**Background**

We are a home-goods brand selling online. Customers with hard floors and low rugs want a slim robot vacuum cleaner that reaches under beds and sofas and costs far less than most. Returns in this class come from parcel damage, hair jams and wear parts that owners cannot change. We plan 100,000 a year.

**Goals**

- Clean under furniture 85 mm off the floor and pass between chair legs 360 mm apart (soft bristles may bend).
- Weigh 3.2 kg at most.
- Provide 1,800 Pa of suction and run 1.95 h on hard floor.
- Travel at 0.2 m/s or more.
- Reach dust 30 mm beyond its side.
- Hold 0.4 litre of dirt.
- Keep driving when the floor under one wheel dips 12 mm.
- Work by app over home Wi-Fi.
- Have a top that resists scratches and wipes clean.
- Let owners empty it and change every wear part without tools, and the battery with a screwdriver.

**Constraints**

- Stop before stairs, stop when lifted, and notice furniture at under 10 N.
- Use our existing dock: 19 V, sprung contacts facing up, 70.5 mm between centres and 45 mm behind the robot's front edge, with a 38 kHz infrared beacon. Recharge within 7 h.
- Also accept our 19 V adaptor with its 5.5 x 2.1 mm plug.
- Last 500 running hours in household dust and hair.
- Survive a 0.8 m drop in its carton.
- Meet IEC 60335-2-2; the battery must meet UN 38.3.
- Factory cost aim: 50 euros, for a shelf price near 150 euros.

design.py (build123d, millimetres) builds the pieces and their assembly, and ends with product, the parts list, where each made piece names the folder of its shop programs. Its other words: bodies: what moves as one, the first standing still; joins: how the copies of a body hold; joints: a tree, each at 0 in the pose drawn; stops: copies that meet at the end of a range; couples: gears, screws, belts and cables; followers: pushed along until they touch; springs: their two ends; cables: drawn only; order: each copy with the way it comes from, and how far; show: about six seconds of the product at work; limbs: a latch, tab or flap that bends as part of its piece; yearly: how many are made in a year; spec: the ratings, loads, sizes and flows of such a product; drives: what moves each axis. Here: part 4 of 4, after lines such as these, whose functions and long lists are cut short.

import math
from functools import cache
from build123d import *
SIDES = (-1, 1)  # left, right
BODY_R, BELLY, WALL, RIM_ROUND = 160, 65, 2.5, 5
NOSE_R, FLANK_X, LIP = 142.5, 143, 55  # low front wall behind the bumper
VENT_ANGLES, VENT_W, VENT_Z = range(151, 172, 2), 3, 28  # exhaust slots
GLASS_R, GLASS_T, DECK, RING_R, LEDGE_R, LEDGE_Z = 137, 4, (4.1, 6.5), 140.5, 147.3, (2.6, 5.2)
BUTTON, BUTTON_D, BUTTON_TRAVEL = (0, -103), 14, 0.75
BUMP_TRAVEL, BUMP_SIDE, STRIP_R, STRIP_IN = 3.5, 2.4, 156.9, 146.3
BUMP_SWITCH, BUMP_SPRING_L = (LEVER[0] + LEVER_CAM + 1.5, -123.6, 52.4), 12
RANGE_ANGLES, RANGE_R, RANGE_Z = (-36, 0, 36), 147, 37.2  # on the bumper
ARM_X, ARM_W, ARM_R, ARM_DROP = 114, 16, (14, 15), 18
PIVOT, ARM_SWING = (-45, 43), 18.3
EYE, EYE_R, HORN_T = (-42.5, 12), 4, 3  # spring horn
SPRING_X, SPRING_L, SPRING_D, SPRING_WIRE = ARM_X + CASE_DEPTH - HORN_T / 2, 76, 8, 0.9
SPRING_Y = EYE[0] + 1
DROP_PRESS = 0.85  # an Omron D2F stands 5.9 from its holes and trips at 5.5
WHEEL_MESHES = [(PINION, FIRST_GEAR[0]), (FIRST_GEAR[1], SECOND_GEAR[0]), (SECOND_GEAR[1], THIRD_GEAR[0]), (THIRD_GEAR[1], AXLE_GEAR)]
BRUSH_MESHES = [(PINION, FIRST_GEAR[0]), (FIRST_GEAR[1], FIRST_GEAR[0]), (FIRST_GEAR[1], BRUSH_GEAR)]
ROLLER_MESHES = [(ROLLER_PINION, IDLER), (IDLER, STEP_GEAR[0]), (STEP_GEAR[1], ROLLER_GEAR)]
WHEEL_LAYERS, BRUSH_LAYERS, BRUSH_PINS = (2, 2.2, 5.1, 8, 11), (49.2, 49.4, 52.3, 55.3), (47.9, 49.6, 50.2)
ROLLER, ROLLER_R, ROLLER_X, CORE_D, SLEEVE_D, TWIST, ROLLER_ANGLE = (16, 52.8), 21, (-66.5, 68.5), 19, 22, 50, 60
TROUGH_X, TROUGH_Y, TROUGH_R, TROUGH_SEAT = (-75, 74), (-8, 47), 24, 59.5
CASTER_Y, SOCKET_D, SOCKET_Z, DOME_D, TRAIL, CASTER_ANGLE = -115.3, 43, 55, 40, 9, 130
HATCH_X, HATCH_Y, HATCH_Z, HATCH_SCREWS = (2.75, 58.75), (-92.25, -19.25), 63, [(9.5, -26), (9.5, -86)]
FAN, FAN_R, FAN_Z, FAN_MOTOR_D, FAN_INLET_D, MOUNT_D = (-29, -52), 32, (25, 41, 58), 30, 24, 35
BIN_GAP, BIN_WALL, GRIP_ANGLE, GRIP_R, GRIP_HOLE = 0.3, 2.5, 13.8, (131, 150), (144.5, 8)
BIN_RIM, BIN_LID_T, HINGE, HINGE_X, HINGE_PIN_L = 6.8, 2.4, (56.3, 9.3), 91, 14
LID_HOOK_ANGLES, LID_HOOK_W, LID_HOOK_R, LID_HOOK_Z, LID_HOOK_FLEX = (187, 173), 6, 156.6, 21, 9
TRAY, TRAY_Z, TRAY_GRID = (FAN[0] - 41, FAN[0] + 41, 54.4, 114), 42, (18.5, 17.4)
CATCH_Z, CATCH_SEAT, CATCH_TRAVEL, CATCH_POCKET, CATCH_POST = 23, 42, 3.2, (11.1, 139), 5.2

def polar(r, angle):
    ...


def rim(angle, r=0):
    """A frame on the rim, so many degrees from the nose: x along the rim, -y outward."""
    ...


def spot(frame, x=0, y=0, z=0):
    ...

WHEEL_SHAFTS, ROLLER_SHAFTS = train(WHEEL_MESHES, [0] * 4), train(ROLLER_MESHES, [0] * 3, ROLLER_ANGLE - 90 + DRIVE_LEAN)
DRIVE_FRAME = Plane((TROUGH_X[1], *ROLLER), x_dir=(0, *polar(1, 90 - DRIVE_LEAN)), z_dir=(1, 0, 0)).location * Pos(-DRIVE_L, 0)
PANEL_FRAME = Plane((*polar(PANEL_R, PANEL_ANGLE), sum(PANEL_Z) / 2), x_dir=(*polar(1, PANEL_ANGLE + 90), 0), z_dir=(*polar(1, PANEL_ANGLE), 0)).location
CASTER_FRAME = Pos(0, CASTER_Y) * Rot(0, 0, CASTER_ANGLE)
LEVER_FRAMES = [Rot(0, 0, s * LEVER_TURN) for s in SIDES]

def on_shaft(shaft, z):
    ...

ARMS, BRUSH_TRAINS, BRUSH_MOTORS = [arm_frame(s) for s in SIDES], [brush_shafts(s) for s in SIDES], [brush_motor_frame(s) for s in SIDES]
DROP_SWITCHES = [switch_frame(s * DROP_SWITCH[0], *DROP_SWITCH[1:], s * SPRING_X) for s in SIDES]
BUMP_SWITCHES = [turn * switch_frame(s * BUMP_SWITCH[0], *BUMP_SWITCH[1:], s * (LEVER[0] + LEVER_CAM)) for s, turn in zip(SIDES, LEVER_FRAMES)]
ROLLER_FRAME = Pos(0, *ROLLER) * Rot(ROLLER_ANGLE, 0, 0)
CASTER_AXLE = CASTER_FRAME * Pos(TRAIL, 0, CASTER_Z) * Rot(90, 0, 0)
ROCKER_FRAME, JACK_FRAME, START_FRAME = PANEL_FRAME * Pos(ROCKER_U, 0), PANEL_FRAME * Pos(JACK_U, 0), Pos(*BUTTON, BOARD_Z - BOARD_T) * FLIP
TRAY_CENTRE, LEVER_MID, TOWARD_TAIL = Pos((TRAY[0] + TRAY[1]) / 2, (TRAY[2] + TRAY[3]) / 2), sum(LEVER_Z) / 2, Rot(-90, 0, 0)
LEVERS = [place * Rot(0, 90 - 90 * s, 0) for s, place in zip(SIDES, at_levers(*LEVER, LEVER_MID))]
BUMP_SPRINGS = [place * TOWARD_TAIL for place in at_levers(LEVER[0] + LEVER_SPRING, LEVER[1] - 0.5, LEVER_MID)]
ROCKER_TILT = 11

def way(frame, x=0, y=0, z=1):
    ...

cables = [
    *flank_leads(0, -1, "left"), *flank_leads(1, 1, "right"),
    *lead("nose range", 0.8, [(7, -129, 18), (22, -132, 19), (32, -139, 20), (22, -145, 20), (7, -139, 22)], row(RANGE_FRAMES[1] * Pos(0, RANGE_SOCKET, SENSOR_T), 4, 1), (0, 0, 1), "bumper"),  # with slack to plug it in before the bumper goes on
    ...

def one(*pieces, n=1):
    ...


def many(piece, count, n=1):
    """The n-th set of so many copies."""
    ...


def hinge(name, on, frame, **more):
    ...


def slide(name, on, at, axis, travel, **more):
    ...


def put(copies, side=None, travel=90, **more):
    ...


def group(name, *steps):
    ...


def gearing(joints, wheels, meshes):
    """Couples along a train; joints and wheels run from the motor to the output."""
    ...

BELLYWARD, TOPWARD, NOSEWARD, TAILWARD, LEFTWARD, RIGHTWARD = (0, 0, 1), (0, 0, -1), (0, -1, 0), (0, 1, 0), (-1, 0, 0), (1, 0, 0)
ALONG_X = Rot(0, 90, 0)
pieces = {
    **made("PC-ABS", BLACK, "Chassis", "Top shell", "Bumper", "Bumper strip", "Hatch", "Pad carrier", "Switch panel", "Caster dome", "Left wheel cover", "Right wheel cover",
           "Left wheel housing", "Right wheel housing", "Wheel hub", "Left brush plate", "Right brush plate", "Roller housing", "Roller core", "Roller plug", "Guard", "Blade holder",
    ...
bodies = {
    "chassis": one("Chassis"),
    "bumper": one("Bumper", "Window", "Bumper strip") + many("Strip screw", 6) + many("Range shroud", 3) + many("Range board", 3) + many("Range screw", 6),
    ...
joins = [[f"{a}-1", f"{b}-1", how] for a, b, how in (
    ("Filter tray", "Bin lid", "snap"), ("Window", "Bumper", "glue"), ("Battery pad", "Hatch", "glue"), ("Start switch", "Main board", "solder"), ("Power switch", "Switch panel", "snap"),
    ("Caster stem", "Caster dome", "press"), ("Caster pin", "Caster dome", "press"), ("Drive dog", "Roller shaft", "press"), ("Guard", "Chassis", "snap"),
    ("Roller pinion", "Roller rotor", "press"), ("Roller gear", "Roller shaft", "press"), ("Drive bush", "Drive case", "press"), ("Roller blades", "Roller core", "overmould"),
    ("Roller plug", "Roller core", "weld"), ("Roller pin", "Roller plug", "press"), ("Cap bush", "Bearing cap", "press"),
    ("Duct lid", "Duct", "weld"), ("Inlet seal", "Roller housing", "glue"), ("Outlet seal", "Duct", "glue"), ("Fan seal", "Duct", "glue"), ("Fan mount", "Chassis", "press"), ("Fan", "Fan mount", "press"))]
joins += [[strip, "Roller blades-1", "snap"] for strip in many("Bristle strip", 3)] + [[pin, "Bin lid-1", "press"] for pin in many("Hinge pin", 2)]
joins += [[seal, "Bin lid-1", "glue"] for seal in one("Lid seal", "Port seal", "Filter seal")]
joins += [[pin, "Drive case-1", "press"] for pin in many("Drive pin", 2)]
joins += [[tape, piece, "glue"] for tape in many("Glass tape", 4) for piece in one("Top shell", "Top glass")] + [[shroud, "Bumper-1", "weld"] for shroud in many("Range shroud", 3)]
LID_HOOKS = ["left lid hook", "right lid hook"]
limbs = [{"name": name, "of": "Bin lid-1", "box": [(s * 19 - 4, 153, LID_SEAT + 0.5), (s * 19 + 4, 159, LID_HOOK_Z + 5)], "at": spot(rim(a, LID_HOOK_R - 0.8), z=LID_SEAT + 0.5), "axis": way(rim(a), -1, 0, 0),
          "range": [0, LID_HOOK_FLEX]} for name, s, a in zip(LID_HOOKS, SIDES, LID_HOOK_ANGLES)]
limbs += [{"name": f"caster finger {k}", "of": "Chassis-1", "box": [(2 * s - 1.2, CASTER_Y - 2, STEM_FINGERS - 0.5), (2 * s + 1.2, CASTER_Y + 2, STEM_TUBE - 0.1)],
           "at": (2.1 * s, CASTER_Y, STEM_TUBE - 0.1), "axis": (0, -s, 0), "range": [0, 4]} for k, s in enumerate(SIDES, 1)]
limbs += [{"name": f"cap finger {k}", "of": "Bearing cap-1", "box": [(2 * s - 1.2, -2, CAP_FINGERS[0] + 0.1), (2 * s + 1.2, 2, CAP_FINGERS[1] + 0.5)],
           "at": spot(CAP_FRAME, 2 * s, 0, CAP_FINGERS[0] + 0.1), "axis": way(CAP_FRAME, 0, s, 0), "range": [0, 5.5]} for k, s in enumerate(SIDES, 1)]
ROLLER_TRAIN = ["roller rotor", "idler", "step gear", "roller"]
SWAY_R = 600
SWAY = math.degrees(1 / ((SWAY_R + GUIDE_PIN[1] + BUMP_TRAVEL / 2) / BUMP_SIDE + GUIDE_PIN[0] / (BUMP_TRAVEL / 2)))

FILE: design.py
joints = [
    {"name": "bumper", "type": "turn-slide", "on": "chassis", "moves": "bumper", "at": (0, -SWAY_R, LIP), "axis": TAILWARD, "about": BELLYWARD,
     "range": {"slide": [0, BUMP_TRAVEL], "turn": [-SWAY, SWAY]}, "after": {"bumper.slide": BUMP_TRAVEL / 2}},
    hinge("caster", "chassis", CASTER_FRAME * Pos(0, 0, SOCKET_Z)), hinge("caster roller", "caster", CASTER_AXLE),
    *(hinge(name, "chassis", DRIVE_FRAME * on_shaft(shaft, 5)) for name, shaft in zip(ROLLER_TRAIN, ROLLER_SHAFTS)),
    hinge("fan", "chassis", Pos(*FAN, FAN_Z[1])),
    slide("bin", "chassis", (0, TRAY[3], TRAY_Z), TAILWARD, [0, 115], comes_out=True, after={"bin latch": CATCH_TRAVEL}),
    slide("bin latch", "bin", (0, GRIP_HOLE[0], CATCH_Z), BELLYWARD, [0, CATCH_TRAVEL]),
    hinge("bin lid", "bin", Pos(0, *HINGE) * Rot(0, -90, 0), range=[0, 88], after={"bin latch": CATCH_TRAVEL, "bin": 115, **dict.fromkeys(LID_HOOKS, LID_HOOK_FLEX)},
          holds_by=one("Bin lid", "Bin"), lifted=True),  # opened with the bin in hand
    slide("start button", "chassis", (*BUTTON, DECK[1]), BELLYWARD, [0, BUTTON_TRAVEL]), slide("start plunger", "chassis", spot(START_FRAME, z=3), BELLYWARD, [0, 0.25]),
    hinge("power rocker", "chassis", ROCKER_FRAME * Pos(0, 0, 0.75) * TOWARD_TAIL, range=[0, 2 * ROCKER_TILT], holds_by=one("Power rocker", "Power switch")),
]
stops = [{"joint": "bumper.slide", "at": at, "between": one("Bumper strip", "Chassis")} for at in (0, BUMP_TRAVEL)]
stops += [{"joint": "bin latch", "at": 0, "between": one("Latch washer", "Bin")}, {"joint": "bin latch", "at": CATCH_TRAVEL, "between": one("Bin latch", "Bin")},
          {"joint": "start button", "at": 0, "between": one("Start button", "Top shell")}]
couples = gearing(ROLLER_TRAIN, one("Roller pinion", "Idler", "Step gear", "Roller gear"), ROLLER_MESHES)
followers = [{"joint": "start plunger", "between": one("Start plunger", "Start button"), "toward": -1}]
springs = [{"copy": "Latch spring-1", "from": ["bin latch", (0, GRIP_HOLE[0], CATCH_Z + 2)], "to": ["bin", (0, GRIP_HOLE[0], CATCH_SEAT)]}]
drives = [{"joint": "roller", "by": one("Roller motor", "Roller rotor"), "rated": 0.038, "peak": 0.1, "speed": 1400 * 6},
          {"joint": "fan", "by": one("Fan", "Impeller"), "rated": 0.005, "peak": 0.012, "speed": 16000 * 6}]
wheel_steps, brush_steps, last_steps = [], [], []

for n, (side, hand, arm, shafts) in enumerate(zip(SIDES, ("left", "right"), ARMS, BRUSH_TRAINS), 1):
    case, cover, housing, plate = (f"{hand.title()} {piece}-1" for piece in ("gear case", "wheel cover", "wheel housing", "brush plate"))
    own = lambda *names: one(*names, n=n)
    wheel_train = [f"{hand} {name}" for name in ("wheel rotor", "first gear", "second gear", "third gear", "wheel")]
    brush_train = [f"{hand} {name}" for name in ("brush rotor", "first brush gear", "second brush gear", "brush")]
    wheel_gears, brush_gears = own("Wheel pinion", "First gear", "Second gear", "Third gear", "Axle gear"), own("Brush pinion", "Reduction gear") + [f"Reduction gear-{n + 2}"] + own("Brush gear")
    swing, drop, lever, bump = (f"{hand} {name}" for name in ("suspension", "drop switch", "bump lever", "bump switch"))
    outward, inward, tufts, brush_pins = (side, 0, 0), (-side, 0, 0), many("Tuft", 3, n), many("Brush pin", 3, n)
    bodies |= {name: [gear] for name, gear in zip(wheel_train + brush_train, wheel_gears + brush_gears)}
    bodies[wheel_train[0]] += own("Wheel rotor")
    bodies[wheel_train[-1]] += own("Axle", "Wheel hub", "Tyre", "Axle clip")
    bodies[brush_train[0]] += own("Brush rotor")
    bodies[brush_train[-1]] += own("Brush hub") + tufts
    bodies |= {swing: [case, *own("Gear lid", "Wheel motor", "Encoder", "Axle bush"), *many("Case screw", 4, n), *many("Wheel motor screw", 2, n), *many("Wheel pin", 3, n)],
               drop: own("Drop plunger"), lever: own("Bump lever"), bump: own("Bump plunger")}
    joins += [[*own(a, b), "press"] for a, b in (("Wheel pinion", "Wheel rotor"), ("Axle gear", "Axle"), ("Wheel hub", "Axle"), ("Brush pinion", "Brush rotor"), ("Brush hub", "Brush gear"))]
    joins += [[*own("Axle clip", "Axle"), "snap"], [*own("Axle bush"), case, "press"], *([*own("Brush hub"), t, "overmould"] for t in tufts)]
    joins += [[*own("Tyre", "Wheel hub"), "overmould"], [*own("Felt washer"), "Chassis-1", "glue"], *([pin, case, "press"] for pin in many("Wheel pin", 3, n)),
              *([pin, seat, "press"] for pin, seat in zip(brush_pins, ("Chassis-1", "Chassis-1", plate)))]
    joints += [hinge(swing, "chassis", Pos(side * ARM_X, *PIVOT) * ALONG_X, range=[-ARM_SWING, 0]),
               *(hinge(name, swing, Pos(*spot(arm, *shaft[:2], 4)) * ALONG_X) for name, shaft in zip(wheel_train, WHEEL_SHAFTS)),
               *(hinge(name, "chassis", Pos(*shaft[:2], z)) for name, shaft, z in zip(brush_train, shafts, BRUSH_LAYERS)),
               slide(drop, "chassis", spot(DROP_SWITCHES[n - 1], -1.5, 5, 2.9), TAILWARD, [-DROP_PRESS, 0.1]),
               hinge(lever, "chassis", LEVERS[n - 1], range=[-0.5, 6]),
               slide(bump, "chassis", spot(BUMP_SWITCHES[n - 1], -1.5, 5, 2.9), way(LEVER_FRAMES[n - 1], 0, 1, 0), [0, 0.9])]
    stops += [{"joint": swing, "at": 0, "between": [case, cover]}, {"joint": swing, "at": -ARM_SWING, "between": [case, housing]}]
    couples += gearing(wheel_train, wheel_gears, WHEEL_MESHES) + gearing(brush_train, brush_gears, BRUSH_MESHES)
    followers += [{"joint": drop, "between": [*own("Drop plunger"), case], "toward": -1}, {"joint": lever, "between": [*own("Bump lever"), "Bumper-1"], "toward": -1},
                  {"joint": bump, "between": own("Bump plunger", "Bump lever"), "toward": -1}]
    springs += [{"copy": own("Wheel spring")[0], "from": [swing, (side * SPRING_X, SPRING_Y, EYE[1])], "to": ["chassis", (side * SPRING_X, SPRING_Y + SPRING_L, EYE[1])]},
                {"copy": own("Bump spring")[0], "from": [lever, spot(BUMP_SPRINGS[n - 1])], "to": ["chassis", spot(BUMP_SPRINGS[n - 1], z=BUMP_SPRING_L)]}]
    drives += [{"joint": wheel_train[-1], "by": own("Wheel motor", "Wheel rotor"), "rated": 0.11, "peak": 0.32, "speed": 80 * 6},
               {"joint": brush_train[-1], "by": own("Brush motor", "Brush rotor"), "rated": 0.03, "peak": 0.12, "speed": 150 * 6}]
    wheel_steps += [
        group(f"{hand} axle", put(own("Axle")), put(own("Axle gear"), outward, 30)),
        group(f"{hand} wheel", put(own("Wheel hub")), put(own("Tyre"), in_place="poured")),  # injection moulded onto the hub
        group(f"{hand} arm", put([case]), put(own("Axle bush"), outward, 30), put(own("Wheel motor", "Wheel rotor", "Encoder"), inward, 50), put(many("Wheel motor screw", 2, n), outward, 30),
              put(own("Wheel pinion"), outward, 30), put(many("Wheel pin", 3, n), outward, 30), *(put([g], outward, 30) for g in wheel_gears[1:4]), put([f"@{hand} axle"], outward, 50),
              put(own("Gear lid"), outward, 30), put(many("Case screw", 4, n), outward, 30), put([f"@{hand} wheel"], inward, 60),
              put(own("Axle clip"), path=[way(arm, -3.2, 0, 0), way(arm, 0, 0, -20)])),
        put([f"@{hand} arm"], TOPWARD), put([housing], TOPWARD),
        put(many("Housing screw", 2, n), TOPWARD), put(own("Drop switch", "Drop plunger"), TOPWARD), put(own("Wheel spring"), TOPWARD),
        put(own("Spring washer"), TOPWARD), put(own("Spring screw"), TOPWARD)]
    brush_steps += [
        group(f"{hand} brush drive", put([plate]), put(own("Brush motor", "Brush rotor"), TOPWARD, 40), put(many("Brush motor screw", 2, n), BELLYWARD, 30), put(own("Brush pinion"), BELLYWARD, 30),
              put(brush_pins[2:], BELLYWARD, 30)),
        put(own("Brush gear"), TOPWARD), put(brush_pins[:2], TOPWARD), put([brush_gears[2]], TOPWARD), put([brush_gears[1]], TOPWARD),
        put([f"@{hand} brush drive"], TOPWARD), put(many("Plate screw", 3, n), TOPWARD),
        put(own("Bump switch", "Bump plunger"), TOPWARD), *(put(own(piece), TOPWARD) for piece in ("Switch screw", "Bump lever", "Lever washer", "Lever screw", "Bump spring"))]
    # the hub is injection moulded round its tufts
    last_steps += [group(f"{hand} side brush", put(tufts), put(own("Brush hub"), in_place="poured")), put(own("Felt washer"), BELLYWARD), put([f"@{hand} side brush"], BELLYWARD)]

order = [
    # from the belly
    put(one("Chassis")), put(one("Left wheel cover", "Right wheel cover"), BELLYWARD), put(many("Cover screw", 8), BELLYWARD),
    put(many("Charging pad", 2), BELLYWARD), put(many("Pad carrier", 2), BELLYWARD),
    # from inside
    put(many("Carrier screw", 2), TOPWARD), put(many("Cliff lens", 6), TOPWARD), put(many("Cliff board", 3), TOPWARD), put(many("Cliff screw", 6), TOPWARD),
    *wheel_steps, *brush_steps,
    group("roller shaft", put(one("Roller shaft")), put(one("Roller gear"), RIGHTWARD, 30)),
    group("roller drive", put(one("Drive case")), put(one("Drive bush"), RIGHTWARD, 30), put(one("Roller motor", "Roller rotor"), LEFTWARD, 50), put(many("Roller motor screw", 2), RIGHTWARD, 30),
          put(one("Roller pinion"), RIGHTWARD, 30), put(many("Drive pin", 2), RIGHTWARD, 30), put(["@roller shaft"], RIGHTWARD, 30), put(one("Step gear"), RIGHTWARD, 30),
          put(one("Idler"), RIGHTWARD, 30), put(one("Drive lid"), RIGHTWARD, 30), put(many("Drive screw", 2, 2), RIGHTWARD, 30), put(one("Drive dog"), LEFTWARD, 30)),
    group("roller housing", put(one("Roller housing")), put(["@roller drive"], RIGHTWARD, 60), put(many("Drive screw", 2), RIGHTWARD, 30), put(one("Inlet seal"), TAILWARD, 30)),
    put(["@roller housing"], TOPWARD),
    put(one("Fan mount"), TOPWARD), put(one("Fan", "Impeller"), TOPWARD),
    group("duct", put(one("Duct")), put(one("Duct lid"), TOPWARD, 30), put(one("Fan seal"), BELLYWARD, 30), put(one("Outlet seal"), TAILWARD, 30)),
    put(["@duct"], TOPWARD), put(many("Duct screw", 2), TOPWARD),
    group("main board", put(one("Main board")), put(one("Start switch", "Start plunger"), TOPWARD, 20)), put(["@main board"], TOPWARD), put(many("Board screw", 3), TOPWARD),
    group("switch panel", put(one("Switch panel")), put(one("Jack"), way(PANEL_FRAME), 30), put(one("Jack nut"), way(PANEL_FRAME, z=-1), 30), put(one("Power switch", "Power rocker"), way(PANEL_FRAME), 30)),
    put(["@switch panel"], TOPWARD),
    group("filter", put(one("Filter tray")), put(one("Mesh"), TOPWARD, 40), put(one("Foam filter"), TOPWARD, 40), put(one("Pleated filter"), TOPWARD, 40)),
    group("bin lid", put(one("Bin lid")), put(one("Lid seal"), BELLYWARD, 30), put(one("Port seal"), NOSEWARD, 20), put(one("Filter seal"), BELLYWARD, 20), put(["@filter"], BELLYWARD, 40)),
    group("bin", put(one("Bin")), put(one("Latch spring"), TOPWARD), put(one("Bin latch"), TOPWARD), put(one("Latch washer"), BELLYWARD), put(one("Latch screw"), BELLYWARD),
          put(["@bin lid"], TOPWARD), put(["Hinge pin-1"], LEFTWARD, 30), put(["Hinge pin-2"], RIGHTWARD, 30)),
    put(["@bin"], TOPWARD),  # the user slides it in and out at the tail
    group("top", put(one("Top shell")), put(many("Glass tape", 4), TOPWARD, 20), put(one("Top glass"), TOPWARD, 20), put(one("Start button"), BELLYWARD, 30)), put(["@top"], TOPWARD),
    # from the belly again
    put(many("Shell screw", 6), BELLYWARD), put(many("Trough screw", 4), BELLYWARD),
    group("bumper", put(one("Bumper")), *(put([shroud], way(rim(a), 0, 1, 0), 30) for shroud, a in zip(many("Range shroud", 3), RANGE_ANGLES)),
          put(many("Range board", 3), BELLYWARD, 40), put(many("Range screw", 6), BELLYWARD, 40), put(one("Window"), NOSEWARD, 140)),
    put(["@bumper"], NOSEWARD, 200), put(one("Bumper strip"), BELLYWARD), put(many("Strip screw", 6), BELLYWARD),
    group("caster", put(one("Caster dome")), put(one("Caster stem"), TOPWARD, 30), put(one("Caster roller"), BELLYWARD, 30), put(one("Caster pin"), way(CASTER_AXLE), 45)),
    put(["@caster"], BELLYWARD), put(one("Battery"), BELLYWARD), put(one("Battery socket", "Battery plug"), BELLYWARD),
    group("hatch", put(one("Hatch")), put(one("Battery pad"), TOPWARD, 20)),
    put(["@hatch"], turn={"at": (HATCH_X[1], HATCH_Y[0], BELLY), "axis": TAILWARD, "angle": 15}, path=[(-1.2, 0, 0.3), (0, 0, 60)]), put(many("Hatch screw", 2), BELLYWARD),
    group("roller plug", put(one("Roller plug")), put(one("Roller pin"), LEFTWARD, 30)),
    group("bearing cap", put(one("Bearing cap")), put(one("Cap bush"), RIGHTWARD, 20)),
    group("roller", put(one("Roller core")), put(one("Roller blades"), in_place="poured"),  # injection moulded onto the core
          *(put([strip], way(ROLLER_FRAME * Rot(a + TWIST / 2, 0, 0), 0, 1, 0), 40) for strip, a in zip(many("Bristle strip", 3), (60, 180, 300))),
          put(["@roller plug"], LEFTWARD, 30), put(["@bearing cap"], LEFTWARD, 30)),
    put(["@roller"], path=[(-4.5, 0, 0), (0, 0, 70)]),
    group("guard", put(one("Guard")), put(one("Floor blade"), TOPWARD, 30), put(one("Blade holder"), TOPWARD, 30), put(many("Blade screw", 4), BELLYWARD, 30)), put(["@guard"], BELLYWARD),
    *last_steps,
]

product = {
    "name": "Slim robot vacuum cleaner",
    "yearly": 100000,
    "pieces": pieces, "bodies": bodies, "joins": joins, "joints": joints, "stops": stops, "couples": couples, "followers": followers,
    "limbs": limbs, "springs": springs, "drives": drives, "order": order,
    # Rails: battery 14.4 V by AWG 20 and a 5 A fuse, 4.3 A at peak; a 30 V, 50 A MOSFET switches the motors' rail, and the power switch carries only its gate's 0.15 mA. 3.3 V, 0.5 A from a step-down converter on that rail or the dock.
    # Normal cleaning on hard floor: fan 0.5 A, roller 0.32, wheels 2 x 0.11, brushes 2 x 0.05, logic 0.09, in all 1.23 A or 18 W, for 1.95 h. Full suction with every drive at its rated torque: 2.2 A or 32 W, for 1.1 h.
    # Charging: 19 V from the pads or the jack, by a 1 A fuse and a surge clamp, to a CN3704 that holds 0.6 A and 16.8 V and reads the thermistor by itself, with the power switch on or off.
    # Wheel motors (limited to 0.4 A, which spares the gears): a DRV8870 each, and their encoders two controller inputs, by the six-core "wheel" leads.
    # Roller motor (cut off at 2 A) and side brush motors (at 0.3 A): low-side MOSFETs with shunts, off in reset, by the two-core "roller" and "brush" leads; resettable fuses of 1.1 A and 0.5 A guard their leads.
    # Fan (0.85 A, resettable fuse 1.1 A): its own driver, with supply, speed and tacho in the four-core "fan" lead.
    # Drop and bump switches, cliff and range boards: controller inputs, by their own leads. All emitters are pulsed; a cliff reading is lit less dark, so daylight reads as a drop.
    # The controller stops all drivers on a drop switch or the start button; the power switch cuts their supply.
    "cables": cables,
    "show": [
        {"move": {"left suspension": -ARM_SWING, "right suspension": -ARM_SWING, "caster": 140}, "seconds": 1},
        {"move": {"left wheel": -360, "right wheel": -360, "left brush": 720, "right brush": -720, "roller": -1440, "fan": 3600, "caster roller": 720}, "seconds": 2.5, "steady": True},
        {"move": {"bumper.slide": BUMP_TRAVEL / 2, "bumper.turn": SWAY}, "seconds": 0.4},
        {"move": {"bumper.slide": 0, "bumper.turn": 0, "left wheel": -180, "right wheel": -540, "left brush": 1080, "right brush": -1080, "roller": -2160, "fan": 5400, "caster": 50}, "seconds": 1.4},
        {"move": {"left suspension": 0, "right suspension": 0, "caster": 0}, "seconds": 0.8},
    ],
    "spec": {"size": [None, 2 * BODY_R, None], "grams": 2890, "volts": 14.4, "watts": 18, "run_hours": 1.95,
             "flows": [{"of": "air", "bar": 0.018, "in": [0, TROUGH_Y[1] - 5, 46], "out": [*polar(BODY_R - 1, VENT_ANGLES[5]), 20], "bore": 2}]},
}
